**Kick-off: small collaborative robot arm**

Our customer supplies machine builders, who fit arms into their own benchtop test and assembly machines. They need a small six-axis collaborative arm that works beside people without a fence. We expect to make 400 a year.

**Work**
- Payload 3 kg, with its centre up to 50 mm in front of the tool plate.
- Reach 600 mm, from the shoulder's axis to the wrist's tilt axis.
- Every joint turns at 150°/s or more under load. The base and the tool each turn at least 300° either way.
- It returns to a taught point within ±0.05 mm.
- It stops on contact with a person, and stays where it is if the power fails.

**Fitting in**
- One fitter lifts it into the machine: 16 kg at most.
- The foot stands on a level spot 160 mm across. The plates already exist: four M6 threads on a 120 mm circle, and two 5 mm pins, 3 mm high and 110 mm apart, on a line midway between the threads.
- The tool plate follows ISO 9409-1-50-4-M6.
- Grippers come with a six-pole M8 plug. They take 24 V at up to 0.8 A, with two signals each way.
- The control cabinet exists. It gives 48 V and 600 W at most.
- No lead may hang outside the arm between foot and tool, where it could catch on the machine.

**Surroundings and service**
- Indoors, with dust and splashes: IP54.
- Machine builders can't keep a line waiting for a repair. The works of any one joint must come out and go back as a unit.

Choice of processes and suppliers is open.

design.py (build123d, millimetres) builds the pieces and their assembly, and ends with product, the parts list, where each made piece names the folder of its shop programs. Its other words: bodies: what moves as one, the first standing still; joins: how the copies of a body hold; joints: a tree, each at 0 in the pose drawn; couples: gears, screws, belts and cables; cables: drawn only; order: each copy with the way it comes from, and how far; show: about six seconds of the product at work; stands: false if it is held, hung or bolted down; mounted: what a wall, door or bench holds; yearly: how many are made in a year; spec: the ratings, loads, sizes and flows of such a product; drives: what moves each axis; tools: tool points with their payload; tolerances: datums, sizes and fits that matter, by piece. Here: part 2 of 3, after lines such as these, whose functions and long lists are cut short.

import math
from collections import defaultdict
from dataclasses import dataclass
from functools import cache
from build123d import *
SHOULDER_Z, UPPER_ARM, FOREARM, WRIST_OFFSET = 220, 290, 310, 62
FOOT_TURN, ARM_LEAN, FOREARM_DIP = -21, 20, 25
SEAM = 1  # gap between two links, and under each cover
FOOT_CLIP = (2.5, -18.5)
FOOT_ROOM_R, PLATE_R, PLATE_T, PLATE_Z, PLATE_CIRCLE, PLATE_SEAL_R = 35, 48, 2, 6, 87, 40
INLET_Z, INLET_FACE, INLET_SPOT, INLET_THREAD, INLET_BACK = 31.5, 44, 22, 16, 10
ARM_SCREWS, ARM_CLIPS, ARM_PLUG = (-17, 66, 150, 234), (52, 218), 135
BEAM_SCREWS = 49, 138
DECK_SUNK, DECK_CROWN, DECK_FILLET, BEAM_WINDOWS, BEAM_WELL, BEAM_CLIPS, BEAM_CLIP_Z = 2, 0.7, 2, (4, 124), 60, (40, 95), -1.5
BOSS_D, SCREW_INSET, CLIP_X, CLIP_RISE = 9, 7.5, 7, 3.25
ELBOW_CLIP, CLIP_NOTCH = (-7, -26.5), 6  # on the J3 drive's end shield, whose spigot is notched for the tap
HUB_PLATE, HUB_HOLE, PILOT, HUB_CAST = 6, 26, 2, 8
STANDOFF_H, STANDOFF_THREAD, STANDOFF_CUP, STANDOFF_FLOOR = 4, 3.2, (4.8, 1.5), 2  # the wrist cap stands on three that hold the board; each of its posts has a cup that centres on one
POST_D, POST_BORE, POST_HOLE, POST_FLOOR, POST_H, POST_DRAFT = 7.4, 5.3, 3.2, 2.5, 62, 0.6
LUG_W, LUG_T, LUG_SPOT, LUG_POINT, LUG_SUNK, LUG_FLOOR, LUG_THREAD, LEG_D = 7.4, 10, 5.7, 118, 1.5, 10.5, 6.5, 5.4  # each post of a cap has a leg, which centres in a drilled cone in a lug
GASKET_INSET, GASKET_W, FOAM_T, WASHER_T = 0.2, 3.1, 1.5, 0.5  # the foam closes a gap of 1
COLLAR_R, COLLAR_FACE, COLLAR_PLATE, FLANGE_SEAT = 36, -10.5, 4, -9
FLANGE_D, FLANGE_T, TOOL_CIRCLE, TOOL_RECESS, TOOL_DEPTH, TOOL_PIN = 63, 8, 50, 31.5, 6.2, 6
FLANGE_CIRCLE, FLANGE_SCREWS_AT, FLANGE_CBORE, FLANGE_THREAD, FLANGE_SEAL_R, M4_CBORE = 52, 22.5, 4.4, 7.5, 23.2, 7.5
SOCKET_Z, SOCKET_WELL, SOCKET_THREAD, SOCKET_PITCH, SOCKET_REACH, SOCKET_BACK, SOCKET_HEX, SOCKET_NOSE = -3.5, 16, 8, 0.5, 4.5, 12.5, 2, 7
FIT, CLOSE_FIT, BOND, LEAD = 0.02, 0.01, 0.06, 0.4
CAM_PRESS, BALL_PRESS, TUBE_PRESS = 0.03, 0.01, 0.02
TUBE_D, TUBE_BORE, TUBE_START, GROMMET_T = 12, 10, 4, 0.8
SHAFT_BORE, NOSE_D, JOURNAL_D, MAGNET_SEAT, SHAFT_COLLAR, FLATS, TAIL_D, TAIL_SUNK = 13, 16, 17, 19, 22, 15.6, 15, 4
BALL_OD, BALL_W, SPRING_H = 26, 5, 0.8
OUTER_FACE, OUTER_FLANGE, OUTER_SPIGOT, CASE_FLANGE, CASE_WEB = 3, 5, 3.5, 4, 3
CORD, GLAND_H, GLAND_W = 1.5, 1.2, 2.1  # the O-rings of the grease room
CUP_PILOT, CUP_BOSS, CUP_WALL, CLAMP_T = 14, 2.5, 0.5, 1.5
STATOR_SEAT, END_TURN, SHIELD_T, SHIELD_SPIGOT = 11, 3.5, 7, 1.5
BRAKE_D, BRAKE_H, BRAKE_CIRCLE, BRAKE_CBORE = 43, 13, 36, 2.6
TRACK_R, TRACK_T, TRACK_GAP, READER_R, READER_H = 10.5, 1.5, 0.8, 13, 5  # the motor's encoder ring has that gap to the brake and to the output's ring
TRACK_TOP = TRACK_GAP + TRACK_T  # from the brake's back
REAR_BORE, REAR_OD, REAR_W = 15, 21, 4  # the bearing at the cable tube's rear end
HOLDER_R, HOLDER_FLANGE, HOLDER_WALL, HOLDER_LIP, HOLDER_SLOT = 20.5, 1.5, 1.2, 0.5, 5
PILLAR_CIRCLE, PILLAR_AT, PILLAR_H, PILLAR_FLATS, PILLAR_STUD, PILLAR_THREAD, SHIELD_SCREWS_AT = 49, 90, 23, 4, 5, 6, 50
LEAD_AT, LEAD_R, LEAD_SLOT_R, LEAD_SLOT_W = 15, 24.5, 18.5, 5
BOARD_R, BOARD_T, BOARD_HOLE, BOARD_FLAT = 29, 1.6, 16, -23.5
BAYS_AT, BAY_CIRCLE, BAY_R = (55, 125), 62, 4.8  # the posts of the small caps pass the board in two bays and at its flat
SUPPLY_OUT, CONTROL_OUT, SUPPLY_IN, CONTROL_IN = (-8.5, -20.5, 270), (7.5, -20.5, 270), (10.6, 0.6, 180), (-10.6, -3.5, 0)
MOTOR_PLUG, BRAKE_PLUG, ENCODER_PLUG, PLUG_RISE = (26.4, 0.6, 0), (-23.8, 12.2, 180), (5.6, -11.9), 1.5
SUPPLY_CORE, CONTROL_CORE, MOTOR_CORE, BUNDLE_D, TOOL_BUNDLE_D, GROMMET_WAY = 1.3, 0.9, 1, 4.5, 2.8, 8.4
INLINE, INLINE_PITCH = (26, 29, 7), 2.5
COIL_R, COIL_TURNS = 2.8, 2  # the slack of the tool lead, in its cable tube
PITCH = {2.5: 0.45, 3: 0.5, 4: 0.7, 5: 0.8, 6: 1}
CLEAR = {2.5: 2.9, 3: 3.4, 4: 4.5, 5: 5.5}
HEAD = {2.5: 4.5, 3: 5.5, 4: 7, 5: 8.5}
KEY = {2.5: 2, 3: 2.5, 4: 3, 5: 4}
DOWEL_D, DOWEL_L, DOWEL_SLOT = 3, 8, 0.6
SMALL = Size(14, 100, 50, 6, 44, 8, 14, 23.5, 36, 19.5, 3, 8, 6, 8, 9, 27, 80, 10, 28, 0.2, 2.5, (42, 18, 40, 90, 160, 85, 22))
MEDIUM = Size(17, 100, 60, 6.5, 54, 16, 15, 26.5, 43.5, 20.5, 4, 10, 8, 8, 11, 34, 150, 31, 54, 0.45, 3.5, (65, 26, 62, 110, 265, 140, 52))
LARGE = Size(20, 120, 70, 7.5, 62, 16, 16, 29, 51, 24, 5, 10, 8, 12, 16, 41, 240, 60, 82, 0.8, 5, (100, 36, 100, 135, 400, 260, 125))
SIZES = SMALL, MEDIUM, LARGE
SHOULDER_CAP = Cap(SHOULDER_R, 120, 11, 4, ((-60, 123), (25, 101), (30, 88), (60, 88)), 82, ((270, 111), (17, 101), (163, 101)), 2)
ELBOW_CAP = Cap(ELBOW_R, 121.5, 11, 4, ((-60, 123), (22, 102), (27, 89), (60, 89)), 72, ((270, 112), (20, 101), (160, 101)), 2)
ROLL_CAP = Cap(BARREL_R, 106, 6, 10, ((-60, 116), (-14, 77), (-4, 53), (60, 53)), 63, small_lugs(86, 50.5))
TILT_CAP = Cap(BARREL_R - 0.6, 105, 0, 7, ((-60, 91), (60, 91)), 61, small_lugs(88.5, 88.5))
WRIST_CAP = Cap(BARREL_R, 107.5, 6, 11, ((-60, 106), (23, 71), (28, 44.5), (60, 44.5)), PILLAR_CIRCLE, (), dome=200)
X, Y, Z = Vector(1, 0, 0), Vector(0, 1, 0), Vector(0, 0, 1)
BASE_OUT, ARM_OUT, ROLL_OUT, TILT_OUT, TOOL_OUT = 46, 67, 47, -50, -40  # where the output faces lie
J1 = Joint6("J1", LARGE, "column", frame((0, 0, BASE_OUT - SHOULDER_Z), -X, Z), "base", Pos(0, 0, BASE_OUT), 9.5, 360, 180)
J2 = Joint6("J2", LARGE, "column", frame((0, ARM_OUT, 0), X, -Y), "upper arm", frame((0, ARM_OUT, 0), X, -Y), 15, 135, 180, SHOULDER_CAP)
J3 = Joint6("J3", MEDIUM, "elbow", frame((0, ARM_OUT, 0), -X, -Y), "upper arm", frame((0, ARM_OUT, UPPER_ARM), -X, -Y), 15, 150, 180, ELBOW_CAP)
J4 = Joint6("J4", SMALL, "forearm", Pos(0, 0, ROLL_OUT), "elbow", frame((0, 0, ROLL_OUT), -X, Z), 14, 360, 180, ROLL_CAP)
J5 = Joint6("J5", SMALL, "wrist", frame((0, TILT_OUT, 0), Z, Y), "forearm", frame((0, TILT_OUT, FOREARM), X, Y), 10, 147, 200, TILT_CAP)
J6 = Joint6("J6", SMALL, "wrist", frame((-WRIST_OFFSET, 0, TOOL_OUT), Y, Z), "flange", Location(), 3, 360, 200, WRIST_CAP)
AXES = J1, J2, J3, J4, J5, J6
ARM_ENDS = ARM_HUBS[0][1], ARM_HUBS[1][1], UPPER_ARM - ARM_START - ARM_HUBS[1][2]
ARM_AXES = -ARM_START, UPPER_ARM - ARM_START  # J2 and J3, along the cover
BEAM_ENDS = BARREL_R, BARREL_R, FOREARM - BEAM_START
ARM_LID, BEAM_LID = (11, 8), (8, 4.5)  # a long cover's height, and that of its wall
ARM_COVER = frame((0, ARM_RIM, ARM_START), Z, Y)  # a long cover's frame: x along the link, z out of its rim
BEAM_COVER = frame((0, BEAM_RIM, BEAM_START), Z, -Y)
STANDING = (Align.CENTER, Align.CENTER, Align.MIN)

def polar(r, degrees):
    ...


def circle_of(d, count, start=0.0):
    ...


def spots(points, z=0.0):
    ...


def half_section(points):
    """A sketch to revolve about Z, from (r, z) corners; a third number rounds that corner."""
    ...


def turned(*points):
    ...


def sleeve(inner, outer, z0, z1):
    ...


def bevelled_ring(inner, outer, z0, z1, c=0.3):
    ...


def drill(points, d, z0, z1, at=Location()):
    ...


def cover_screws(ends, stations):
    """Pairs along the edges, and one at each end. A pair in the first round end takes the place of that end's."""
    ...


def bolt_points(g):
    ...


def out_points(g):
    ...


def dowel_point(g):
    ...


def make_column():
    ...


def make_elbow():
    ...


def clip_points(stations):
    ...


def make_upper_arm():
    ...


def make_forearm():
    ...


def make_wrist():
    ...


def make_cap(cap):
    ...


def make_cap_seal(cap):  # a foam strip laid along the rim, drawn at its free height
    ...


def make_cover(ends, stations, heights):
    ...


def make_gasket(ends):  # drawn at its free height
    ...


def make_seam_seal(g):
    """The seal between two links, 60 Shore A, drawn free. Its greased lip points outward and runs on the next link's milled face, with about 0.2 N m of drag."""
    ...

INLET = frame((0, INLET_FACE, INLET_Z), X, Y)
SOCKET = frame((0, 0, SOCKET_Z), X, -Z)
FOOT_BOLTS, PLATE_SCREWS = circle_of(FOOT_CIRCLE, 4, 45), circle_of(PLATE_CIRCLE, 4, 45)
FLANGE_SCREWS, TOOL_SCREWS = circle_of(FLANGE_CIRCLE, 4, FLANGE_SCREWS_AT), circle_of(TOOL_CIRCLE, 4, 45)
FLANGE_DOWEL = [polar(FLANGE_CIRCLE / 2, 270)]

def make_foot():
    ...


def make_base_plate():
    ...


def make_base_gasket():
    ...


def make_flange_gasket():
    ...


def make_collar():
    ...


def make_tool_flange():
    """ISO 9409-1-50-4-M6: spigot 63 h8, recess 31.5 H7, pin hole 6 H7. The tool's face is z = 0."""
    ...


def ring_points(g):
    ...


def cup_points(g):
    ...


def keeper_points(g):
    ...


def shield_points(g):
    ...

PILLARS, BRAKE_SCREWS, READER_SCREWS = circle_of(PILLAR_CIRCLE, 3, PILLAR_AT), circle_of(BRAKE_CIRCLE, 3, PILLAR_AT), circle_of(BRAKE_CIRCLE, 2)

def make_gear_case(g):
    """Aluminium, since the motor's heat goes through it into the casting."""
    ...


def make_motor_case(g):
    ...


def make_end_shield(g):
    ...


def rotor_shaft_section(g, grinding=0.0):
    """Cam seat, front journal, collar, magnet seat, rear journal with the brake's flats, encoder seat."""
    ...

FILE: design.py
def make_rotor_shaft(g):
    with BuildPart() as shaft:
        revolve(half_section(sum(rotor_shaft_section(g), [])), Axis.Z)
        with spots([(FLATS / 2 + 2, 0), (-FLATS / 2 - 2, 0)], g.brake_z):
            Box(4, JOURNAL_D, BRAKE_H, align=STANDING, mode=Mode.SUBTRACT)
    return shaft.part


def make_cable_tube(g):
    """Hardened and ground: its front end is pressed into the output bearing, the shaft seal runs on it, and its rear end turns the output encoder."""
    seat, r, bore = (TUBE_D + TUBE_PRESS) / 2, (TUBE_D - FIT) / 2, TUBE_BORE / 2
    return turned((bore, TUBE_START), (seat - LEAD, TUBE_START), (seat, TUBE_START + LEAD), (seat, g.bearing), (r, g.bearing), (r, g.tube_end - LEAD), (r - LEAD, g.tube_end), (bore, g.tube_end))


def encoder_housing_section():
    """From the brake's back: the outside, then the seats of the reader and of the rear bearing."""
    seat, lip, top = (REAR_OD + FIT) / 2, READER_H + REAR_W, READER_H + REAR_W + HOLDER_LIP
    wall, roof = READER_R + HOLDER_WALL, READER_H + HOLDER_WALL
    outside = [(HOLDER_R, 0), (HOLDER_R, HOLDER_FLANGE), (wall, HOLDER_FLANGE), (wall, roof), (seat + HOLDER_WALL, roof), (seat + HOLDER_WALL, top)]
    inside = [(seat - 0.9, top), (seat - 0.9, lip), (seat, lip), (seat, READER_H + 0.3), (seat + 0.3, READER_H), (READER_R, READER_H), (READER_R, 0.3), (READER_R + 0.3, 0)]
    return outside, inside


def make_encoder_housing():
    """It holds the reader and the bearing that the output ring runs in, so that no load moves one against the other. It centres on the tube before its screws are tightened."""
    with BuildPart() as housing:
        revolve(half_section(sum(encoder_housing_section(), [])), Axis.Z)
        drill(READER_SCREWS, CLEAR[2.5], 0, HOLDER_FLANGE)
        with Locations((0, -HOLDER_R, 0)):
            Box(HOLDER_SLOT, 2 * (HOLDER_R - REAR_OD / 2), READER_H - HOLDER_FLANGE, align=STANDING, mode=Mode.SUBTRACT)
    return housing.part


def make_clamp_ring(g):
    with BuildPart() as ring:
        with BuildSketch():
            Circle(g.boss_d / 2)
            Circle(TUBE_D / 2 + 0.3, mode=Mode.SUBTRACT)
            with Locations(*cup_points(g)):
                Circle(CLEAR[g.cup_screw] / 2, mode=Mode.SUBTRACT)
        extrude(amount=CLAMP_T)
    return ring.part


def make_drive_board():
    with BuildPart() as board:
        with BuildSketch():
            Circle(BOARD_R)
            with Locations((0, BOARD_FLAT - BOARD_R)):
                Rectangle(2 * BOARD_R, 2 * BOARD_R, mode=Mode.SUBTRACT)
            with Locations(*[polar(BAY_CIRCLE / 2, angle) for angle in BAYS_AT]):
                Circle(BAY_R, mode=Mode.SUBTRACT)
            Circle(BOARD_HOLE / 2, mode=Mode.SUBTRACT)
            with Locations(*PILLARS):
                Circle(2.7 / 2, mode=Mode.SUBTRACT)
        extrude(amount=BOARD_T)
    return board.part


# ================================================================ bought parts; motors, brake, encoders and output bearings have the sizes of their kind
def raceway(g, gap):
    r, z = g.pilot_d / 2 + gap, (OUTER_FACE + g.bearing) / 2
    return [(r, z - 2), (r + 2, z), (r, z + 2)]


def make_outer_ring(g):
    inner, body, spigot, step, end = g.pilot_d / 2 + 0.05, g.bolt_circle / 2 - 3.1, (g.ring - CLOSE_FIT) / 2, g.bearing - OUTER_FLANGE, g.bearing + OUTER_SPIGOT
    with BuildPart() as ring:
        revolve(half_section([(inner, OUTER_FACE), *raceway(g, 0.05), (inner, end), (spigot - 0.3, end), (spigot, end - 0.3), (spigot, g.bearing),
                              (g.flange_d / 2, g.bearing), (g.flange_d / 2, step), (body, step), (body, OUTER_FACE)]), Axis.Z)
        drill(bolt_points(g) + keeper_points(g), CLEAR[3], step, g.bearing)
    return ring.part


def make_inner_ring(g):
    """Its spigot, ground with the raceway, centres the flexspline; the cable tube stops on the step in its bore."""
    r, bore, way, pilot, end = (g.pilot_d - FIT) / 2, TUBE_D / 2, TUBE_BORE / 2, (CUP_PILOT - CLOSE_FIT) / 2, g.bearing + CUP_BOSS - 0.2
    with BuildPart() as ring:
        revolve(half_section([(way + 0.3, 0), (r - 0.3, 0), (r, 0.3), *raceway(g, -FIT / 2), (r, g.bearing), (pilot, g.bearing), (pilot, end - 0.3), (pilot - 0.3, end),
                              (bore, end), (bore, TUBE_START), (way, TUBE_START), (way, 0.3)]), Axis.Z)
        drill(out_points(g), 4, 0, 9.5)
        drill(dowel_point(g), DOWEL_D, 0, DOWEL_L / 2)
        drill(cup_points(g), g.cup_screw, g.bearing - 8, g.bearing)
    return ring.part


def make_flexspline(g):  # round, and without its teeth
    r, bore, floor = g.cup_d / 2, CUP_PILOT / 2, g.bearing + CUP_BOSS
    with BuildPart() as cup:
        revolve(half_section([(bore, g.bearing), (g.boss_d / 2, g.bearing), (g.boss_d / 2, floor - CUP_WALL), (r, floor - CUP_WALL, 1.5), (r, g.ring_back),
                              (r - CUP_WALL, g.ring_back), (r - CUP_WALL, floor, 1), (bore, floor)]), Axis.Z)
        drill(cup_points(g), CLEAR[g.cup_screw], g.bearing, floor)
    return cup.part


def make_circular_spline(g):
    with BuildPart() as ring:
        add(bevelled_ring(g.cup_d / 2 + 0.1, (g.ring - CLOSE_FIT) / 2, g.ring_front, g.ring_back))
        drill(ring_points(g), CLEAR[3], g.ring_front, g.ring_back)
    return ring.part


def make_wave_generator(g):
    """The cam with its flexible bearing. Its hub carries the grease seal, and is pressed home against the front bearing's inner ring."""
    r, bore, hub, stop = g.cup_d / 2 - CUP_WALL - 0.1, NOSE_D / 2, NOSE_D / 2 + 2.5, JOURNAL_D / 2 + 1.4
    return turned((bore, g.ring_front - 4), (hub, g.ring_front - 4), (hub, g.ring_front), (r, g.ring_front), (r, g.ring_back), (stop, g.ring_back), (stop, g.front_ball),
                  (bore + 0.3, g.front_ball), (bore, g.front_ball - 0.3))


def make_o_ring(g):
    with BuildPart() as ring:
        Torus((g.ring + CORD) / 2, CORD / 2)
    return ring.part


def make_shaft_seal():  # lip and rim at their free sizes
    bore, lip, r = TUBE_D / 2 + 0.6, TUBE_D / 2 - 0.2, NOSE_D / 2 + 0.1
    return turned((bore, 0), (r, 0), (r, 3), (bore, 3), (bore, 2), (lip, 1.7), (lip, 1.3), (bore, 1))


def make_stator(g):
    bore, r, coil, z0, z1 = g.rotor_d / 2 + 0.5, (g.stator_d - BOND) / 2, g.pocket_d / 2 - 0.5, g.stator_z, g.stator_z + g.stack
    return turned((bore, z0), (bore + 0.4, z0), (bore + 0.4, z0 - END_TURN, 1), (coil, z0 - END_TURN, 1), (coil, z0), (r - 0.3, z0), (r, z0 + 0.3),
                  (r, z1), (coil, z1), (coil, z1 + END_TURN, 1), (bore + 0.4, z1 + END_TURN, 1), (bore + 0.4, z1), (bore, z1))


def make_rotor(g):
    return bevelled_ring(MAGNET_SEAT / 2, g.rotor_d / 2, g.stator_z, g.stator_z + g.stack)


def ball_row(bore, od, width, gap):
    depth = (od - bore) / 6
    r, z, ridge = bore / 2 + depth + gap, width / 2, 0.8 * depth
    return [(r, 0), (r, z - ridge), (r + ridge, z), (r, z + ridge), (r, width)]


def make_ball_inner(bore, od, width):
    r = bore / 2
    return turned(*ball_row(bore, od, width, 0), (r + 0.3, width), (r, width - 0.3), (r, 0.3), (r + 0.3, 0))


def make_ball_outer(bore, od, width):
    r = od / 2
    return turned(*ball_row(bore, od, width, 0.05), (r - 0.3, width), (r, width - 0.3), (r, 0.3), (r - 0.3, 0))


def make_wave_spring():  # a plain ring of its fitted height
    return sleeve(BALL_OD / 2 - 2, BALL_OD / 2 - 0.2, 0, SPRING_H)


def make_brake_body():
    """Friction plate, armature and magnet, with the disc's room between the first two. The three torques share one frame."""
    bore, r = JOURNAL_D / 2 + 0.5, BRAKE_D / 2
    with BuildPart() as brake:
        revolve(half_section([(bore + 2, 0), (r, 0), (r, 1.2), (r - 1, 1.2), (r - 1, 3.6), (r, 3.6), (r, BRAKE_H), (bore, BRAKE_H), (bore, 6), (bore + 2, 6),
                              (bore + 2, 3.6), (15.8, 3.6), (15.8, 1.2), (bore + 2, 1.2)]), Axis.Z)
        drill(BRAKE_SCREWS, CLEAR[2.5], 0, BRAKE_H)
        drill(BRAKE_SCREWS, HEAD[2.5] + 0.5, BRAKE_H - BRAKE_CBORE, BRAKE_H)
        drill(READER_SCREWS, 2.5, BRAKE_H - 5, BRAKE_H)
    return brake.part


def make_brake_disc():
    with BuildPart() as disc:
        revolve(half_section([(0, 0.4), (10.5, 0.4), (10.5, 1.3), (15.4, 1.3), (15.4, 3.5), (10.5, 3.5), (10.5, 5.6), (0, 5.6)]), Axis.Z)
        with BuildSketch():
            Circle(JOURNAL_D / 2 + 0.03)
            Rectangle(FLATS + 0.06, 2 * JOURNAL_D, mode=Mode.INTERSECT)
        extrude(amount=BRAKE_H, mode=Mode.SUBTRACT)
    return disc.part


def make_motor_encoder_ring():
    bore, hub = TAIL_D / 2, JOURNAL_D / 2
    return turned((bore, 0.3 - TAIL_SUNK), (bore + 0.3, -TAIL_SUNK), (hub, -TAIL_SUNK), (hub, TRACK_GAP), (TRACK_R, TRACK_GAP), (TRACK_R, TRACK_TOP), (bore, TRACK_TOP))


def make_output_encoder_ring():
    """Its hub is pressed into the rear bearing up to a shoulder."""
    bore, hub, start, end = TUBE_D / 2, (REAR_BORE + BALL_PRESS) / 2, TRACK_TOP + TRACK_GAP, READER_H + REAR_W
    return turned((bore, start + 0.3), (bore + 0.3, start), (TRACK_R, start), (TRACK_R, start + TRACK_T), (hub + 0.8, start + TRACK_T), (hub + 0.8, READER_H), (hub, READER_H),
                  (hub, end - 0.3), (hub - 0.3, end), (bore, end))


def make_encoder_reader():
    """It reads the rims of both rings."""
    return bevelled_ring(TRACK_R + 0.5, READER_R - BOND / 2, 0.2, READER_H)


def make_pillar(height, depth):
    with BuildPart() as pillar:
        with BuildSketch():
            RegularPolygon(PILLAR_FLATS / 2, 6, major_radius=False)
        extrude(amount=height)
        with Locations((0, 0, -PILLAR_STUD)):
            Cylinder(1.25, PILLAR_STUD, align=STANDING)
        drill([(0, 0)], 2.5, height - depth, height)
    return pillar.part


def make_screw(d, length):
    with BuildPart() as screw:
        revolve(half_section([(0, -length), (d / 2 - 0.3, -length), (d / 2, 0.3 - length), (d / 2, 0), (HEAD[d] / 2, 0), (HEAD[d] / 2, 0.9 * d), (HEAD[d] / 2 - 0.1 * d, d), (0, d)]), Axis.Z)
        with BuildSketch(Plane.XY.offset(d)):
            RegularPolygon(KEY[d] / 2, 6, major_radius=False)
        extrude(amount=-0.55 * d, mode=Mode.SUBTRACT)
    return screw.part


def make_dowel():
    r = DOWEL_D / 2
    return turned((0, 0), (r - 0.3, 0), (r, 0.3), (r, DOWEL_L - 0.3), (r - 0.3, DOWEL_L), (0, DOWEL_L))


def make_panel_socket(thread, reach, flats, hexagon, nose, back, poles):
    """A round metal socket that screws into a wall, with a keyed insert."""
    with BuildPart() as socket:
        with BuildSketch():
            RegularPolygon(flats / 2, 6, major_radius=False)
        extrude(amount=hexagon)
        with Locations((0, 0, -reach)):
            Cylinder(thread / 2, reach + nose, align=STANDING)
        with Locations((0, 0, -back)):
            Cylinder(0.37 * thread, back, align=STANDING)
        with BuildSketch(Plane.XY.offset(nose)):
            Circle(0.38 * thread)
            with Locations((0, 0.38 * thread)):
                Circle(0.07 * thread, mode=Mode.SUBTRACT)
            with PolarLocations(0.2 * thread, poles):
                Circle(0.04 * thread, mode=Mode.SUBTRACT)
        extrude(amount=hexagon - nose, mode=Mode.SUBTRACT)
    return socket.part


def make_grommet():  # its rib at the free size
    bore, r, rim = GROMMET_WAY / 2, TUBE_BORE / 2, TUBE_D / 2
    return turned((bore, -TUBE_START + 0.2, 0.4), (r - 0.3, -TUBE_START + 0.2), (r + 0.2, -2), (r, -1.7), (r, 0), (rim, 0), (rim, GROMMET_T), (bore, GROMMET_T, 0.6))


def make_board_bush(way):  # its body at the free size
    """It grips the cores in the board's hole, so that no twist or pull reaches the plugs."""
    bore, r, top = way / 2, BOARD_HOLE / 2, BOARD_T + GROMMET_T
    return turned((bore, -0.6, 0.6), (r - 0.3, -0.6), (r + 0.2, 0.4), (r + 0.2, BOARD_T), (r + 1, BOARD_T), (r + 1, top), (bore, top, 0.8))


def make_inline_plug():  # both halves, latched
    length, width, height = INLINE
    with BuildPart() as plug:
        Box(length, width, height - 1, align=STANDING)
        Box(length / 2, 5, height, align=STANDING)
    return plug.part


def make_sealing_washer():
    return sleeve(1.25, 2.5, 0, WASHER_T)


def make_cable_clip():
    """A P-clip: the screw's hole is the origin, and the loop lies along x."""
    with BuildPart() as clip:
        with BuildSketch(Plane.YZ):
            with Locations((-CLIP_X, CLIP_RISE)):
                Circle(CLIP_RISE)
            with Locations((-2, 1)):
                Rectangle(12, 2)
            with Locations((-CLIP_X, CLIP_RISE)):
                Circle(CLIP_RISE - 1, mode=Mode.SUBTRACT)
        extrude(amount=4, both=True)
        drill([(0, 0)], CLEAR[3], 0, 2)
    return clip.part


# ================================================================ where each copy sits, and the order in which it goes in
shoulder = Pos(0, 0, SHOULDER_Z)
elbow = Pos((shoulder * Rot(0, ARM_LEAN, 0) * Pos(0, 0, UPPER_ARM)).position) * Rot(0, -90 - FOREARM_DIP, 0)
wrist = Pos((elbow * Pos(0, 0, FOREARM)).position)
LINK = {"base": Rot(0, 0, FOOT_TURN), "column": shoulder, "upper arm": shoulder * Rot(0, ARM_LEAN, 0), "elbow": elbow, "forearm": elbow, "wrist": wrist,
        "flange": wrist * J6.at * Rot(0, 0, -90)}
FLIP = Rot(180, 0, 0)
places, bodies, joins, fitted = defaultdict(list), {link: [] for link in LINK}, [], defaultdict(dict)


def put(piece, body, *locations):
    """Places copies of a piece on a body, and gives their names."""
    names = [f"{piece}-{len(places[piece]) + k + 1}" for k in range(len(locations))]
    places[piece] += locations
    bodies.setdefault(body, []).extend(names)
    return names


def screws(d, length, body, at, points, z, down=True):
    return put(f"Screw M{d}x{length}, thread lock", body, *[at * Pos(x, y, z) * (Location() if down else FLIP) for x, y in points])


def heading(at, local=Z):
    return [round(v, 6) for v in (at * Pos(local)).position - at.position]


def step(names, at, way, travel):
    """These copies come in along the z of that frame, from its plus or minus side."""
    return {"put": names, "from": heading(at, Z * way), "travel": travel}


def join(a, b, how):
    joins.append([a[0], b[0], how])


def sealed_screws(length, body, at, seats, travel=25):
    """The screws of a cap or cover, each on a sealing washer. A nylon patch locks them, since thread lock cracks PC-ABS."""
    washers = put("Sealing washer", body, *[at * Pos(seat) for seat in seats])
    held = put(f"Cover screw M2.5x{length}, nylon patch", body, *[at * Pos(seat) * Pos(0, 0, WASHER_T) for seat in seats])
    return [step(washers, at, 1, travel), step(held, at, 1, travel)]


def case_frame(j):
    return LINK[j.housing] * j.at


def out_frame(j):
    return LINK[j.hub] * j.out


def board_steps(j):
    g, at = j.size, case_frame(j)
    kind = "Wrist" if j is J6 else "Drive"
    board, bush = put(f"{kind} board", j.housing, at * Pos(0, 0, g.board_z)), put(f"{kind} board bush", j.housing, at * Pos(0, 0, g.board_z))
    join(bush, board, "press")
    held = put("Cap standoff", j.housing, *[at * Pos(x, y, g.board_top) for x, y in PILLARS]) if j is J6 else screws(2.5, 5, j.housing, at, PILLARS, g.board_top)
    return [step(board, at, 1, 40), step(held, at, 1, 20), step(bush, at, 1, 10)]


def build_drive(j):
    """A drive is built on the bench: rotor, output, encoder, then the whole."""
    g, n, at, out, fixed, spinning = j.size, j.size.name, case_frame(j), out_frame(j), j.housing, f"{j.name} rotor"
    ball_places = at * Pos(0, 0, g.front_ball), at * Pos(0, 0, g.case_end)
    shaft, rotor = put(f"Rotor shaft {n}", spinning, at), put(f"Motor rotor {n}", spinning, at)
    inners, outers = put("Ball bearing inner ring", spinning, *ball_places), put("Ball bearing outer ring", fixed, *ball_places)
    rotor_steps = [{"put": shaft}, step(rotor, at, 1, 50), step([inners[0], outers[0]], at, -1, 20), step([inners[1], outers[1]], at, 1, 30)]

    outer, inner = put(f"Output bearing outer ring {n}", fixed, at), put(f"Output bearing inner ring {n}", j.hub, out)
    cup, clamp, tube = put(f"Flexspline {n}", j.hub, out), put(f"Clamp ring {n}", j.hub, out * Pos(0, 0, g.bearing + CUP_BOSS)), put(f"Cable tube {n}", j.hub, out)
    dowel = put("Dowel", j.hub, out * Pos(*dowel_point(g)[0], -DOWEL_L / 2))
    cup_screws = screws(g.cup_screw, g.cup_grip, j.hub, out, cup_points(g), g.bearing + CUP_BOSS + CLAMP_T)
    output_steps = [{"put": outer + inner}, step(dowel, at, -1, 10), step(tube, at, 1, 20), *[step(names, at, 1, g.tube_end) for names in (cup, clamp, cup_screws)]]
    if j is not J6:  # there the tool socket's back stands in the tube's mouth
        grommet = put("Tube grommet", j.hub, out * FLIP)
        output_steps.append(step(grommet, at, -1, 10))
        join(grommet, inner, "press")

    back = at * Pos(0, 0, g.brake_back)
    output_ring, holder, reader = put("Output encoder ring", j.hub, out * Pos(0, 0, g.brake_back)), put("Encoder housing", fixed, back), put("Encoder reader", fixed, back)
    rear_inner, rear_outer = put("Rear bearing inner ring", j.hub, back * Pos(0, 0, READER_H)), put("Rear bearing outer ring", fixed, back * Pos(0, 0, READER_H))
    encoder_steps = [{"put": output_ring}, step(rear_inner + rear_outer, at, 1, 10), step(holder, at, 1, 15), step(reader, at, -1, 10)]

    case, stator, gear_case = put(f"Motor case {n}", fixed, at), put(f"Motor stator {n}", fixed, at), put(f"Gear case {n}", fixed, at)
    cam, seal = put(f"Wave generator {n}", spinning, at), put("Shaft seal", spinning, at * Pos(0, 0, g.ring_front - 4))
    o_rings = put(f"O-ring {n}", fixed, at * Pos(0, 0, g.ring_front + g.teeth / 2), at * Pos(0, 0, g.bearing + GLAND_H / 2))
    motor_ring = put("Motor encoder ring", spinning, back)
    brake = put(f"Brake {n}", fixed, at * Pos(0, 0, g.brake_z)) + put(f"Brake disc {n}", spinning, at * Pos(0, 0, g.brake_z))
    steps = [
        {"put": case}, step(stator, at, 1, 30), step([f"@{j.name} rotor"], at, 1, 60),
        step(put("Wave spring", fixed, at * Pos(0, 0, g.case_end + BALL_W)), at, 1, 25),
        step(put(f"End shield {n}", fixed, at), at, 1, 30), step(screws(2.5, 12, fixed, at, shield_points(g), g.brake_z), at, 1, 30),
        # The front bearing's bond sets while a ground ring in the gear's register holds the cam's seat true; the seat is then gauged to 0.016 of the register.
        step(cam, at, -1, 15), step(seal, at, -1, 10), step(put(f"Circular spline {n}", fixed, at), at, -1, 20), step(o_rings[:1], at, -1, 15), step(gear_case, at, -1, 20),
        step(screws(3, 16, fixed, at, ring_points(g), g.ring_front - CASE_WEB, False), at, -1, 35), step(o_rings[1:], at, -1, 10),
        step([f"@{j.name} output"], at, -1, 100),  # greased, and with the cam turning as the cup goes over it
        step(screws(3, 8, fixed, at, keeper_points(g), g.bearing - OUTER_FLANGE, False), at, -1, 25),
        step(brake, at, 1, 25), step(screws(2.5, 16, fixed, at, BRAKE_SCREWS, g.brake_back - BRAKE_CBORE), at, 1, 25),
        step(motor_ring, at, 1, 15), step([f"@{j.name} encoder"], at, 1, 15), step(screws(2.5, 5, fixed, at, READER_SCREWS, g.brake_back + HOLDER_FLANGE), at, 1, 15),
        step(put("Board pillar", fixed, *[at * Pos(x, y, g.brake_z) for x, y in PILLARS]), at, 1, 25),
    ] + (board_steps(j) if g is LARGE else [])
    for a, b in (rotor, shaft), (stator, case), (motor_ring, shaft), (output_ring, tube), (outers, case), (rear_outer, holder), (reader, holder):
        join(a, b, "glue")
    for a, b in (inners, shaft), (inners[1:], shaft), (cam, shaft), (seal, cam), (dowel, inner), (tube, inner), (rear_inner, output_ring):
        join(a, b, "press")
    fitted[j.name].update(motor=stator + rotor, gear=cam + cup)
    return [{"group": f"{j.name} {name}", "steps": group} for name, group in (("rotor", rotor_steps), ("output", output_steps), ("encoder", encoder_steps), ("drive", steps))]


def mount_drive(j, housing):
    """The drive goes into its housing from the output side; from the elbow on, it takes its board through the cap's opening."""
    g, at = j.size, case_frame(j)
    steps = [step([f"@{j.name} drive"], at, -1, 120), step(screws(3, 16, j.housing, at, bolt_points(g), g.bearing - OUTER_FLANGE, False), at, -1, 35)]
    seal = put(f"Seam seal {g.name}", j.housing, at * Pos(0, 0, j.mouth))
    join(seal, housing, "glue")
    steps.append(step(seal, at, -1, 20))
    if j is J3:  # the clip comes in over the brake, past the cap's lug
        clip, driven = clip_steps(j.housing, at, [ELBOW_CLIP], g.brake_z)
        lift, inward, away = [Vector(heading(at, way)) for way in (Z * 16, Y * 8, Z * 45)]
        steps += [{"put": clip["put"], "path": [list(lift), list(inward), list(away)]}, driven]
    return steps + ([] if g is LARGE else board_steps(j))


def bolt_output(j, plate=HUB_PLATE):
    return step(screws(4, 12, j.hub, out_frame(j), out_points(j.size), -plate, False), out_frame(j), -1, 45)


def close_cap(j, name, housing):
    at = case_frame(j)
    seal = put(f"{name} seal", j.housing, at)
    join(seal, housing, "glue")
    if j is J6:
        length, seats = 5, [(x, y, j.size.board_top + STANDOFF_H + STANDOFF_FLOOR) for x, y in PILLARS]
    else:
        length, seats = 16, [(*polar(j.cap.circle / 2, angle), z + LUG_FLOOR) for angle, z in j.cap.lugs]
    return [step(seal, at, 1, 60), step(put(name, j.housing, at), at, 1, 60), *sealed_screws(length, j.housing, at, seats, POST_H)]


def clip_steps(link, at, points, z):
    return [step(put("Cable clip", link, *[at * Pos(x, y, z) for x, y in points]), at, 1, 25), step(screws(3, 6, link, at, points, z + 2), at, 1, 25)]


def close_cover(name, link, casting, cover, ends, stations, clips, clip_z):
    at = LINK[link] * cover
    gasket = put(f"{name} gasket", link, at)
    join(gasket, casting, "glue")
    return [*clip_steps(link, at, clip_points(clips), clip_z), step(gasket, at, 1, 15), step(put(f"{name} cover", link, at), at, 1, 20),
            *sealed_screws(8, link, at, [(x, y, POST_FLOOR) for x, y in cover_screws(ends, stations)])]


base, tool = LINK["base"], LINK["flange"]
tool_face = tool * Pos(0, 0, FLANGE_SEAT - FLANGE_T)
foot, collar = put("Foot", "base", base), put("Flange collar", "flange", tool)
column, upper_arm, elbow_housing, forearm, wrist_housing = (put(piece, link, LINK[link]) for piece, link in (
    ("Column", "column"), ("Upper arm", "upper arm"), ("Elbow housing", "elbow"), ("Forearm", "forearm"), ("Wrist housing", "wrist")))
plate_z = PLATE_Z - PLATE_T
flange_gasket, tool_flange = put("Flange gasket", "flange", tool * Pos(0, 0, FLANGE_SEAT + SEAM - FOAM_T)), put("Tool flange", "flange", tool_face)
flange_dowel = put("Dowel", "flange", tool_face * Pos(*FLANGE_DOWEL[0], FLANGE_T - DOWEL_L / 2))
join(flange_gasket, collar, "glue")
join(flange_dowel, tool_flange, "press")
arm_deck, foot_clip = LINK["upper arm"] * ARM_COVER, base * Pos(*FOOT_CLIP, BASE_OUT - HUB_PLATE) * Rot(0, 0, 90) * FLIP
inline_plug = put("In-line plug", "upper arm", arm_deck * Pos(ARM_PLUG, 0))
join(inline_plug, upper_arm, "glue")
order = [group for j in AXES for group in build_drive(j)]
order += [
    {"group": "column", "steps": [
        {"put": column}, *mount_drive(J1, column), *mount_drive(J2, column), step(foot, base, -1, 30), bolt_output(J1), *clip_steps("base", foot_clip, [(0, 0)], 0),
        step(put("Base connector", "base", base * INLET), base * INLET, 1, 35),
        step(put("Base gasket", "base", base * Pos(0, 0, PLATE_Z + SEAM - FOAM_T)), base, -1, 15), step(put("Base plate", "base", base * Pos(0, 0, plate_z)), base, -1, 15),
        step(screws(3, 8, "base", base, PLATE_SCREWS, plate_z, False), base, -1, 20)]},
    {"group": "forearm", "steps": [
        {"put": forearm}, *mount_drive(J4, forearm), step(elbow_housing, out_frame(J4), -1, 30),
        # The J4 output screws go in through the elbow cap's opening, and an angle-head driver tightens them while the barrel is empty.
        {"put": bolt_output(J4)["put"], "path": [heading(elbow, Z * -35), heading(elbow, Y * -90)]}, *mount_drive(J3, elbow_housing)]},
    {"group": "tool flange", "steps": [{"put": tool_flange}, step(flange_dowel, tool, 1, 10)]},
    {"group": "wrist", "steps": [
        {"put": wrist_housing}, *mount_drive(J5, wrist_housing), *mount_drive(J6, wrist_housing), step(collar, tool, -1, 15), bolt_output(J6, COLLAR_PLATE),
        step(put("Tool socket", "flange", tool * SOCKET), tool * SOCKET, 1, 20),
        step(flange_gasket, tool, -1, 10), step(["@tool flange"], tool, -1, 15),
        step(screws(4, 10, "flange", tool_face, FLANGE_SCREWS, FLANGE_CBORE, False), tool, -1, 20),
        *close_cap(J6, "Wrist cap", wrist_housing)]},
    {"put": ["@column"]}, step(upper_arm, out_frame(J2), -1, 30), bolt_output(J2),
    step(["@forearm"], out_frame(J3), 1, 40), bolt_output(J3),
    step(["@wrist"], out_frame(J5), 1, 30), bolt_output(J5), step(inline_plug, arm_deck, 1, 15),
    *close_cap(J5, "Tilt cap", wrist_housing), *close_cap(J4, "Roll cap", forearm), *close_cap(J2, "Shoulder cap", column), *close_cap(J3, "Elbow cap", elbow_housing),
    *close_cover("Upper arm", "upper arm", upper_arm, ARM_COVER, ARM_ENDS, ARM_SCREWS, ARM_CLIPS, 0),
    *close_cover("Forearm", "forearm", forearm, BEAM_COVER, BEAM_ENDS, BEAM_SCREWS, BEAM_CLIPS, BEAM_CLIP_Z),
]


# ================================================================ cables
# A lead's cores: diameter, colour, and place in the bundle. They have no jacket, so that each twists by itself.
HARNESS = [*[(SUPPLY_CORE, "red", place) for place in circle_of(1.5, 3)], *[(SUPPLY_CORE, "black", place) for place in circle_of(3, 3, 60)],
           *[(CONTROL_CORE, colour, polar(1.8, angle)) for colour, angle in (("yellow", 240), ("white", -15), ("blue", 15), ("green", 105), ("orange", 135))]]
TOOL_CORES = [(CONTROL_CORE, colour, place) for colour, place in zip(("brown", "blue", "black", "white", "grey", "orange"), circle_of(1.9, 6))]
MOTOR_CORES = [(MOTOR_CORE, "black", place) for place in [*circle_of(2.7, 8), (0, 0)]]
BRAKE_CORES = [(CONTROL_CORE, "yellow", place) for place in circle_of(1, 2)]
SUPPLY_PITCH, CONTROL_PITCH, MOTOR_PITCH, BEND, ARCH, DROP = 2, 1.25, 1.5, 4.5, 4.8, 16


def run(body, at, *stations):
    """Places along a lead, each a point and its heading in that frame."""
    return [(body, (at * Pos(point)).position, Vector(heading(at, Vector(way).normalized()))) for point, way in stations]


def backwards(stations):
    return [(body, point, -way) for body, point, way in stations[::-1]]


def beside(stations, u, v):
    """One core's way beside the middle of its bundle, which isn't twisted as drawn."""
    core, before = [], stations[0][2]
    side = Plane((0, 0, 0), z_dir=before).x_dir
    for body, point, way in stations:
        if before.cross(way).length > 0.001:
            side = side.rotate(Axis((0, 0, 0), before.cross(way)), before.get_angle(way))
        core.append((body, point + side * u + way.cross(side) * v, way))
        before = way
    return core


def cable(d, colour, stations):
    return {"d": d, "finish": f"{colour} plastic", "through": [[body, [round(v, 3) for v in point], [round(v, 4) for v in way]] for body, point, way in stations]}


def lead(cores, starts, bundle, ends):
    """Each core comes from its own contact, runs in the bundle, and fans out to its contact at the other end."""
    return [cable(d, colour, start + beside(bundle, *place) + backwards(end)) for (d, colour, place), start, end in zip(cores, starts or [[]] * len(cores), ends or [[]] * len(cores))]


def contacts(socket, count, pitch):
    x, y, facing = socket
    return [(Vector(x, y) + Vector(polar((k - (count - 1) / 2) * pitch, facing + 90)), Vector(polar(1, facing))) for k in range(count)]


def harness_contacts(supply, control):
    return contacts(supply, 6, SUPPLY_PITCH) + contacts(control, 5, CONTROL_PITCH)


def arches(j, pins=harness_contacts(SUPPLY_IN, CONTROL_IN)):
    """From the sockets beside a board's hole toward its bush."""
    top = j.size.board_top
    return [run(j.housing, case_frame(j), (pin + Z * (top + PLUG_RISE), way + Z * 0.85), (pin.normalized() * 5.4 + Z * (top + ARCH), -pin)) for pin, way in pins]


def over_edge(j, pins=harness_contacts(SUPPLY_OUT, CONTROL_OUT), straight=2.5, bend=BEND):
    """From the sockets at a board's edge, over it toward the motor."""
    z = j.size.board_top + PLUG_RISE
    return [run(j.housing, case_frame(j), (pin + Z * z, way), (pin + way * straight + Z * z, way), (pin + way * (straight + bend) + Z * (z - bend), -Z)) for pin, way in pins]


def past_lug(j):
    """Over the edge of a small drive's board, and on down both sides of the cap's lug."""
    down = Vector(heading(case_frame(j), -Z))
    return [[*core, (j.housing, core[-1][1] + down * (DROP - BEND), down)] for core in over_edge(j)]

def through_bush(j):
    return run(j.housing, case_frame(j), ((0, 0, j.size.board_top), -Z), ((0, 0, j.size.board_z - 2), -Z))


def down_tube(j, end=0):
    """The board's bush grips the cores; from there they lie loose in the cable tube and its open grommet, and in a bow of slack up to the next clip."""
    return through_bush(j) + run(j.hub, out_frame(j), ((0, 0, end), -Z))


def through_clips(link, cover, stations, z, way):
    return run(link, LINK[link] * cover, *[((x + side * way * 4, 0, z + CLIP_RISE), X * way) for x in stations for side in (-1, 1)])


def harness():
    """Its seven sections, from the base connector to the wrist board."""
    clip = FOOT_CLIP[0] - CLIP_X, FOOT_CLIP[1], BASE_OUT - HUB_PLATE - CLIP_RISE
    loop = run("base", base, ((0, 0, 30), -Z), ((-1, -15, 15), -Y), ((-3.5, -30.5, 29), Z), *[(Vector(clip) + Y * side * 4, Y) for side in (-1, 1)], ((clip[0], 2, clip[2] - 2), (0, 1, -0.2)),
               ((0, INLET_FACE - INLET_BACK, INLET_Z), Y))
    cables = lead(HARNESS, arches(J1), down_tube(J1) + loop, None)

    low, high = Z * (LARGE.board_top + PLUG_RISE), -LARGE.case_d / 2 - 5
    rises = [run("column", case_frame(J1), (pin + low, way), (pin + low + (way + Z) * 8, Z)) for pin, way in harness_contacts(SUPPLY_OUT, CONTROL_OUT)]
    cables += lead(HARNESS, rises, run("column", shoulder, ((0, 10, high), -Y), ((0, -17, high), -Y)), over_edge(J2))

    for j, x, clip_x, way in zip((J2, J3), ARM_AXES, ARM_CLIPS, (1, -1)):
        bundle = down_tube(j, -HUB_PLATE) + run("upper arm", arm_deck, ((x + way * 15, 0, CLIP_RISE), X * way)) + through_clips("upper arm", ARM_COVER, [clip_x], 0, way)
        mouth_x = ARM_PLUG - way * INLINE[0] / 2
        poles = contacts((mouth_x, 0, 90 + way * 90), len(HARNESS), INLINE_PITCH)[::way]  # the plug's poles run straight through, so each core lies opposite its like
        ends = [run("upper arm", arm_deck, (pin + Z * CLIP_RISE, facing)) for pin, facing in poles]
        cables += lead(HARNESS, arches(j), bundle + run("upper arm", arm_deck, ((mouth_x - way * 20, 0, CLIP_RISE), X * way)), ends)

    x, y, z = ELBOW_CLIP[0], ELBOW_CLIP[1] - CLIP_X, MEDIUM.brake_z + CLIP_RISE
    bow = run("elbow", case_frame(J3), ((-5, -35.3, 63), (-1, 0.2, -0.6)), ((-17, -32.3, 61), (-1, 0.4, 0.2)), ((-26, -28.5, 70), Z), ((-18, -32.3, z), (1, -0.35, 0)),
              ((x - 4, y, z), X), ((x + 4, y, z), X), ((x + 10, y + 1, z + 6), Z))
    cables += lead(HARNESS, arches(J4), down_tube(J4, -4) + bow, over_edge(J3))

    top = BEAM_CLIP_Z + CLIP_RISE
    bundle = (down_tube(J5, -5) + run("forearm", elbow * BEAM_COVER, ((BEAM_ENDS[2] - 13, 0, top), -X)) + through_clips("forearm", BEAM_COVER, BEAM_CLIPS[::-1], BEAM_CLIP_Z, -1)
              + run("forearm", elbow * BEAM_COVER, ((BEAM_WINDOWS[0] + 7, 0, top), -X), ((BEAM_WINDOWS[0] - 7, 0, top - 10), (-0.3, 0, -1)), ((BEAM_WINDOWS[0] - 14, 0, -21), (-0.3, 0, -1))))
    cables += lead(HARNESS, arches(J5), bundle, past_lug(J4))
    return cables + lead(HARNESS, past_lug(J5), run("wrist", wrist, ((-WRIST_OFFSET / 2, 11, 1), -Y), ((-WRIST_OFFSET / 2, 0, 12), Z), ((-WRIST_OFFSET / 2, 0, 20), Z)), past_lug(J6))


def tool_lead():
    """From the wrist board to the tool socket. It lies coiled in the cable tube, which gives it slack for the twist."""
    high, low, count = SMALL.board_z - 16, SOCKET_Z + SOCKET_BACK + 14, 4 * COIL_TURNS
    fall = (high - low) / (2 * math.pi * COIL_TURNS)
    coil = [((*polar(COIL_R, 90 * k), high - (high - low) * k / count), (*polar(COIL_R, 90 * k + 90), -fall)) for k in range(count + 1)]
    bundle = through_bush(J6) + run("wrist", case_frame(J6), *coil[:count // 2])
    bundle += run("flange", case_frame(J6), *coil[count // 2:], ((0, 0, SOCKET_Z + SOCKET_BACK), -Z))
    poles = contacts(CONTROL_IN, len(TOOL_CORES), CONTROL_PITCH)[::-1]  # the board has 24 V on its last pole, and 0 V beside it
    return lead(TOOL_CORES, arches(J6, poles), bundle, None)


def drive_leads(j):
    """The leads of motor, brake and encoder come up round the board's edge, and are plugged on its top."""
    g, at, facing = j.size, case_frame(j), math.degrees(math.atan2(BRAKE_PLUG[1], BRAKE_PLUG[0]))
    start = min(LEAD_R, g.pocket_d / 2 - 1.7)
    motor = run(j.housing, at, ((*polar(start, LEAD_AT), g.case_end - 1), (*polar((LEAD_R - start) / 5, LEAD_AT), 1)), ((*polar(LEAD_R, LEAD_AT), g.brake_z + 1), (*polar(0.4, LEAD_AT), 1)))
    brake = run(j.housing, at, ((*polar(BRAKE_D / 2, facing), g.brake_z + 6), (*polar(1, facing), 0)))
    encoder = run(j.housing, at, ((0, -READER_R, g.brake_back + 1.3), -Y), ((0, -19, g.brake_back + 1.3), -Y), ((1, -25, g.board_z), Z), ((2.5, -19.5, g.board_top + 7), (0.3, 1, 0)),
                  ((*ENCODER_PLUG, g.board_top + 4.3), (0, 0.3, -1)))
    return [*lead(MOTOR_CORES, None, motor, over_edge(j, contacts(MOTOR_PLUG, len(MOTOR_CORES), MOTOR_PITCH), 0.9, 3.6)),
            *lead(BRAKE_CORES, None, brake, over_edge(j, contacts(BRAKE_PLUG, len(BRAKE_CORES), CONTROL_PITCH), 1.2, 3.4)), cable(0.8, "white", encoder)]


def copies(name, piece):
    return [place * piece for place in places[name]]


if __name__ == "__main__":
    assembly = Compound(children=[
        *copies("Foot", make_foot()),  # Foot
        *copies("Base plate", make_base_plate()),  # Base plate
        *copies("Base gasket", make_base_gasket()),  # Base gasket
        *copies("Base connector", make_panel_socket(INLET_THREAD, 6, 18, 6.4, 13, INLET_BACK, 7)),  # Base connector
        *copies("Column", make_column()),  # Column
        *copies("Upper arm", make_upper_arm()),  # Upper arm
        *copies("Elbow housing", make_elbow()),  # Elbow housing
        *copies("Forearm", make_forearm()),  # Forearm
        *copies("Wrist housing", make_wrist()),  # Wrist housing
        *copies("Flange collar", make_collar()),  # Flange collar
        *copies("Flange gasket", make_flange_gasket()),  # Flange gasket
        *copies("Tool flange", make_tool_flange()),  # Tool flange
        *copies("Tool socket", make_panel_socket(SOCKET_THREAD, SOCKET_REACH, 10, SOCKET_HEX, SOCKET_NOSE, SOCKET_BACK, 6)),  # Tool socket
        *copies("Shoulder cap", make_cap(SHOULDER_CAP)),  # Shoulder cap
        *copies("Shoulder cap seal", make_cap_seal(SHOULDER_CAP)),  # Shoulder cap seal
        *copies("Elbow cap", make_cap(ELBOW_CAP)),  # Elbow cap
        *copies("Elbow cap seal", make_cap_seal(ELBOW_CAP)),  # Elbow cap seal
        *copies("Roll cap", make_cap(ROLL_CAP)),  # Roll cap
        *copies("Roll cap seal", make_cap_seal(ROLL_CAP)),  # Roll cap seal
        *copies("Tilt cap", make_cap(TILT_CAP)),  # Tilt cap
        *copies("Tilt cap seal", make_cap_seal(TILT_CAP)),  # Tilt cap seal
        *copies("Wrist cap", make_cap(WRIST_CAP)),  # Wrist cap
        *copies("Wrist cap seal", make_cap_seal(WRIST_CAP)),  # Wrist cap seal
        *copies("Upper arm cover", make_cover(ARM_ENDS, ARM_SCREWS, ARM_LID)),  # Upper arm cover
        *copies("Upper arm gasket", make_gasket(ARM_ENDS)),  # Upper arm gasket
        *copies("Forearm cover", make_cover(BEAM_ENDS, BEAM_SCREWS, BEAM_LID)),  # Forearm cover
        *copies("Forearm gasket", make_gasket(BEAM_ENDS)),  # Forearm gasket
        *copies("Seam seal 20", make_seam_seal(LARGE)),  # Seam seal 20
        *copies("Seam seal 17", make_seam_seal(MEDIUM)),  # Seam seal 17
        *copies("Seam seal 14", make_seam_seal(SMALL)),  # Seam seal 14
        *copies("Gear case 20", make_gear_case(LARGE)),  # Gear case 20
        *copies("Motor case 20", make_motor_case(LARGE)),  # Motor case 20
        *copies("End shield 20", make_end_shield(LARGE)),  # End shield 20
        *copies("Rotor shaft 20", make_rotor_shaft(LARGE)),  # Rotor shaft 20
        *copies("Cable tube 20", make_cable_tube(LARGE)),  # Cable tube 20
        *copies("Clamp ring 20", make_clamp_ring(LARGE)),  # Clamp ring 20
        *copies("Output bearing outer ring 20", make_outer_ring(LARGE)),  # Output bearing outer ring 20
        *copies("Output bearing inner ring 20", make_inner_ring(LARGE)),  # Output bearing inner ring 20
        *copies("Circular spline 20", make_circular_spline(LARGE)),  # Circular spline 20
        *copies("Flexspline 20", make_flexspline(LARGE)),  # Flexspline 20
        *copies("Wave generator 20", make_wave_generator(LARGE)),  # Wave generator 20
        *copies("Motor stator 20", make_stator(LARGE)),  # Motor stator 20
        *copies("Motor rotor 20", make_rotor(LARGE)),  # Motor rotor 20
        *copies("O-ring 20", make_o_ring(LARGE)),  # O-ring 20
        *copies("Brake 20", make_brake_body()),  # Brake 20
        *copies("Brake disc 20", make_brake_disc()),  # Brake disc 20
        *copies("Gear case 17", make_gear_case(MEDIUM)),  # Gear case 17
        *copies("Motor case 17", make_motor_case(MEDIUM)),  # Motor case 17
        *copies("End shield 17", make_end_shield(MEDIUM)),  # End shield 17
        *copies("Rotor shaft 17", make_rotor_shaft(MEDIUM)),  # Rotor shaft 17
        *copies("Cable tube 17", make_cable_tube(MEDIUM)),  # Cable tube 17
        *copies("Clamp ring 17", make_clamp_ring(MEDIUM)),  # Clamp ring 17
        *copies("Output bearing outer ring 17", make_outer_ring(MEDIUM)),  # Output bearing outer ring 17
        *copies("Output bearing inner ring 17", make_inner_ring(MEDIUM)),  # Output bearing inner ring 17
        *copies("Circular spline 17", make_circular_spline(MEDIUM)),  # Circular spline 17
        *copies("Flexspline 17", make_flexspline(MEDIUM)),  # Flexspline 17
        *copies("Wave generator 17", make_wave_generator(MEDIUM)),  # Wave generator 17
        *copies("Motor stator 17", make_stator(MEDIUM)),  # Motor stator 17
        *copies("Motor rotor 17", make_rotor(MEDIUM)),  # Motor rotor 17
        *copies("O-ring 17", make_o_ring(MEDIUM)),  # O-ring 17
        *copies("Brake 17", make_brake_body()),  # Brake 17
        *copies("Brake disc 17", make_brake_disc()),  # Brake disc 17
        *copies("Gear case 14", make_gear_case(SMALL)),  # Gear case 14
        *copies("Motor case 14", make_motor_case(SMALL)),  # Motor case 14
        *copies("End shield 14", make_end_shield(SMALL)),  # End shield 14
        *copies("Rotor shaft 14", make_rotor_shaft(SMALL)),  # Rotor shaft 14
        *copies("Cable tube 14", make_cable_tube(SMALL)),  # Cable tube 14
        *copies("Clamp ring 14", make_clamp_ring(SMALL)),  # Clamp ring 14
        *copies("Output bearing outer ring 14", make_outer_ring(SMALL)),  # Output bearing outer ring 14
        *copies("Output bearing inner ring 14", make_inner_ring(SMALL)),  # Output bearing inner ring 14
        *copies("Circular spline 14", make_circular_spline(SMALL)),  # Circular spline 14
        *copies("Flexspline 14", make_flexspline(SMALL)),  # Flexspline 14
        *copies("Wave generator 14", make_wave_generator(SMALL)),  # Wave generator 14
        *copies("Motor stator 14", make_stator(SMALL)),  # Motor stator 14
        *copies("Motor rotor 14", make_rotor(SMALL)),  # Motor rotor 14
        *copies("O-ring 14", make_o_ring(SMALL)),  # O-ring 14
        *copies("Brake 14", make_brake_body()),  # Brake 14
        *copies("Brake disc 14", make_brake_disc()),  # Brake disc 14
        *copies("Ball bearing inner ring", make_ball_inner(JOURNAL_D, BALL_OD, BALL_W)),  # Ball bearing inner ring
        *copies("Ball bearing outer ring", make_ball_outer(JOURNAL_D, BALL_OD, BALL_W)),  # Ball bearing outer ring
        *copies("Rear bearing inner ring", make_ball_inner(REAR_BORE, REAR_OD, REAR_W)),  # Rear bearing inner ring
        *copies("Rear bearing outer ring", make_ball_outer(REAR_BORE, REAR_OD, REAR_W)),  # Rear bearing outer ring
        *copies("Wave spring", make_wave_spring()),  # Wave spring
        *copies("Shaft seal", make_shaft_seal()),  # Shaft seal
        *copies("Motor encoder ring", make_motor_encoder_ring()),  # Motor encoder ring
        *copies("Output encoder ring", make_output_encoder_ring()),  # Output encoder ring
        *copies("Encoder reader", make_encoder_reader()),  # Encoder reader
        *copies("Encoder housing", make_encoder_housing()),  # Encoder housing
        *copies("Drive board", make_drive_board()),  # Drive board
        *copies("Wrist board", make_drive_board()),  # Wrist board
        *copies("Drive board bush", make_board_bush(BUNDLE_D)),  # Drive board bush
        *copies("Wrist board bush", make_board_bush(TOOL_BUNDLE_D)),  # Wrist board bush
        *copies("Board pillar", make_pillar(PILLAR_H, PILLAR_THREAD)),  # Board pillar
        *copies("Cap standoff", make_pillar(STANDOFF_H, STANDOFF_THREAD)),  # Cap standoff
        *copies("Cable clip", make_cable_clip()),  # Cable clip
        *copies("Tube grommet", make_grommet()),  # Tube grommet
        *copies("In-line plug", make_inline_plug()),  # In-line plug
        *copies("Sealing washer", make_sealing_washer()),  # Sealing washer
        *copies("Dowel", make_dowel()),  # Dowel
        *copies("Screw M2.5x5, thread lock", make_screw(2.5, 5)),  # Screw M2.5x5, thread lock
        *copies("Screw M2.5x12, thread lock", make_screw(2.5, 12)),  # Screw M2.5x12, thread lock
        *copies("Screw M2.5x16, thread lock", make_screw(2.5, 16)),  # Screw M2.5x16, thread lock
        *copies("Screw M3x6, thread lock", make_screw(3, 6)),  # Screw M3x6, thread lock
        *copies("Screw M3x8, thread lock", make_screw(3, 8)),  # Screw M3x8, thread lock
        *copies("Screw M3x16, thread lock", make_screw(3, 16)),  # Screw M3x16, thread lock
        *copies("Screw M4x10, thread lock", make_screw(4, 10)),  # Screw M4x10, thread lock
        *copies("Screw M4x12, thread lock", make_screw(4, 12)),  # Screw M4x12, thread lock
        *copies("Screw M5x10, thread lock", make_screw(5, 10)),  # Screw M5x10, thread lock
        *copies("Cover screw M2.5x5, nylon patch", make_screw(2.5, 5)),  # Cover screw M2.5x5, nylon patch
        *copies("Cover screw M2.5x8, nylon patch", make_screw(2.5, 8)),  # Cover screw M2.5x8, nylon patch
        *copies("Cover screw M2.5x16, nylon patch", make_screw(2.5, 16)),  # Cover screw M2.5x16, nylon patch
    ])

# ================================================================ product
NAVY, WHITE = "#272b4a paint", "white plastic"


def made(name, material, finish):
    return {name: {"folder": name.lower().replace(" ", "_"), "material": material, "finish": finish}}


def bought(name, what, material, finish, grams, threads=()):
    return {name: {"bought": what, "material": material, "finish": finish, "grams": grams, **({"threads": list(threads)} if threads else {})}}


def thread(male, d, point, z0, z1, pitch=None):
    return {"male": male, "d": d, "pitch": pitch or PITCH[d], "from": [*point, z0], "to": [*point, z1]}


pieces = made("Foot", "aluminium 6061-T6", NAVY) | made("Base plate", "stainless steel 304", "stainless steel")
pieces |= made("Drive board", "FR4", "green") | made("Wrist board", "FR4", "green") | made("Encoder housing", "aluminium 6061-T6", "aluminium")
for name in "Column", "Upper arm", "Elbow housing", "Forearm", "Wrist housing":
    pieces |= made(name, "aluminium A356", NAVY)  # heat treated to T6 before it is milled
for name in "Flange collar", "Tool flange":
    pieces |= made(name, "aluminium 6061-T6", "aluminium")
for name in "Shoulder cap", "Elbow cap", "Roll cap", "Tilt cap", "Wrist cap":
    pieces |= made(name, "PC-ABS", WHITE) | bought(f"{name} seal", "self-adhesive EPDM foam sealing strip 1.8 x 1.5, cut to length", "foam", "black rubber", 0.5)
for name in "Upper arm", "Forearm":
    pieces |= made(f"{name} cover", "PC-ABS", WHITE) | made(f"{name} gasket", "foam", "black rubber")
pieces |= made("Base gasket", "foam", "black rubber") | made("Flange gasket", "foam", "black rubber")  # all foam is closed-cell EPDM
for g in SIZES:
    n, gear = g.name, f"strain wave gear component set, high torque, size {g.name}, {g.ratio}:1, bore {NOSE_D} H7"
    moment = f", moment rating over {g.brake * g.ratio:.0f} N m" if g is LARGE else ""  # J1's takes all that J2's brake can put on it
    bearing = f"crossed roller bearing {TUBE_D} x {g.flange_d} x {g.bearing}, sealed, with mounting holes and pilots{moment}"
    brake = f"spring-applied holding brake {g.brake} N m, 48 V {g.brake_watts} W, {BRAKE_D} x {BRAKE_H}"
    motor = f"frameless servo motor {g.stator_d} x {g.stack}, 48 V {g.watts} W, with thermistor"
    holes = [thread(False, 4, p, 0, 9.5) for p in out_points(g)] + [thread(False, g.cup_screw, p, g.bearing, g.bearing - 8) for p in cup_points(g)]
    pieces |= made(f"Gear case {n}", "aluminium 7075-T6", "aluminium") | made(f"End shield {n}", "steel C45", "blackened steel") | made(f"Motor case {n}", "aluminium 6061-T6", "aluminium")
    pieces |= made(f"Rotor shaft {n}", "alloy steel 42CrMo4", "steel") | made(f"Cable tube {n}", "stainless steel 420", "stainless steel") | made(f"Clamp ring {n}", "spring steel", "steel")
    for name, grams in zip(("Circular spline", "Flexspline", "Wave generator"), g.grams):
        pieces |= bought(f"{name} {n}", gear, "steel", "steel", grams)
    pieces |= bought(f"Output bearing outer ring {n}", bearing, "steel", "steel", g.grams[3]) | bought(f"Output bearing inner ring {n}", bearing, "steel", "steel", g.grams[4], holes)
    pieces |= bought(f"Motor stator {n}", motor, "steel", "copper", g.grams[5]) | bought(f"Motor rotor {n}", motor, "steel", "blackened steel", g.grams[6])
    pieces |= bought(f"Brake {n}", brake, "steel", "blackened steel", 100, [thread(False, 2.5, p, BRAKE_H, BRAKE_H - 5) for p in READER_SCREWS]) | bought(f"Brake disc {n}", brake, "steel", "steel", 10)
    pieces |= made(f"Seam seal {n}", "rubber NBR", "black rubber")
    pieces[f"O-ring {n}"] = {"bought": f"ORING {g.ring}x{CORD}", "material": "rubber NBR"}
ENCODER, REAR_BEARING = "dual absolute magnetic ring encoder, 17 and 19 bit, with non-volatile turn counter, 3.3 V", f"ball bearing 6702-2RS, {REAR_BORE} x {REAR_OD} x {REAR_W}"
pieces |= bought("Motor encoder ring", ENCODER, "steel", "dark grey plastic", 4) | bought("Output encoder ring", ENCODER, "steel", "dark grey plastic", 4) | bought("Encoder reader", ENCODER, "PBT-GF30", "black plastic", 2)
pieces |= bought("Rear bearing inner ring", REAR_BEARING, "steel", "steel", 1.6) | bought("Rear bearing outer ring", REAR_BEARING, "steel", "steel", 1.8)
pieces |= {f"Ball bearing {ring} ring": {"bought": "BEARING 6803"} for ring in ("inner", "outer")}  # 6803-2RS, sealed on both sides
pieces["Dowel"] = {"bought": f"ISO2338 {DOWEL_D}x{DOWEL_L}"}
pieces |= bought("Wave spring", "wave spring washer for a 26 mm bearing, free height 1.6", "spring steel", "steel", 0.5)
pieces |= bought("Shaft seal", "radial shaft seal G 12 x 16 x 3, NBR", "rubber NBR", "black rubber", 0.6)
for name, height, depth, grams in ("Board pillar", PILLAR_H, PILLAR_THREAD, 2.4), ("Cap standoff", STANDOFF_H, STANDOFF_THREAD, 0.5):
    pieces |= bought(name, f"hex standoff M2.5 x {height}, {PILLAR_FLATS} across flats, male-female", "steel", "zinc steel", grams,
                     [thread(True, 2.5, (0, 0), 0, -PILLAR_STUD), thread(False, 2.5, (0, 0), height, height - depth)])
pieces |= bought("Base connector", "M16 hybrid panel connector, 2 poles 48 V 16 A and 5 poles 3 A, snap-in insert, IP67, with seal", "brass", "nickel", 22, [thread(True, INLET_THREAD, (0, 0), 0, -6, 1.5)])
pieces |= bought("Tool socket", "M8 panel socket, 6 poles, 30 V 1.5 A, IP67, with seal and flying cores", "brass", "nickel", 4, [thread(True, SOCKET_THREAD, (0, 0), 0, -SOCKET_REACH, SOCKET_PITCH)])
pieces |= bought("Tube grommet", f"push-in cable grommet for a bore of {TUBE_BORE}, TPE", "TPE", "black plastic", 0.2)
for name, way in ("Drive board bush", BUNDLE_D), ("Wrist board bush", TOOL_BUNDLE_D):
    pieces |= bought(name, f"push-in strain relief bush for a hole of {BOARD_HOLE}, gripping {way}, TPE", "TPE", "black plastic", 0.5)
pieces |= bought("In-line plug", f"latching wire-to-wire connector pair, {len(HARNESS)} poles, pitch {INLINE_PITCH}, 8 A, on an adhesive pad", "PA6", "black plastic", 4)
pieces |= bought("Sealing washer", f"nylon sealing washer 2.5 x 5 x {WASHER_T}", "PA6", "white plastic", 0.01)
pieces |= bought("Cable clip", f"nylon P-clip {BUNDLE_D} mm", "PA6", "black plastic", 0.4)
for name in places:
    if name.startswith(("Screw", "Cover screw")):
        pieces[name] = {"bought": "ISO4762 " + name.split(",")[0].split()[-1], "finish": "stainless steel" if name.startswith("Cover") else "blackened steel"}  # A2, or class 12.9

ELBOW_BEND, WRIST_BEND = -90 - FOREARM_DIP - ARM_LEAN, FOREARM_DIP - 90
CHAIN = list(LINK)
joints, couples, drives = [], [], []
for j, parent, child, drawn in zip(AXES, CHAIN, CHAIN[1:], (0, ARM_LEAN, ELBOW_BEND, 0, WRIST_BEND, 0)):
    axis = {"at": list(case_frame(j).position), "axis": list(Y) if drawn else heading(case_frame(j))}
    joints += [{"name": j.name, "type": "hinge", "on": parent, "moves": child, **axis, "range": [-j.limit - drawn, j.limit - drawn]},
               {"name": f"{j.name} motor", "type": "hinge", "on": j.housing, "moves": f"{j.name} rotor", **axis}]
    couples.append({"follows": f"{j.name} motor", "drive": j.name, "ratio": -j.size.ratio if j.housing == parent else j.size.ratio, "between": fitted[j.name]["gear"], "unit": True})
    drives.append({"joint": j.name, "by": fitted[j.name]["motor"], "rated": j.size.rated, "peak": j.size.peak, "speed": j.speed, "brake": True})
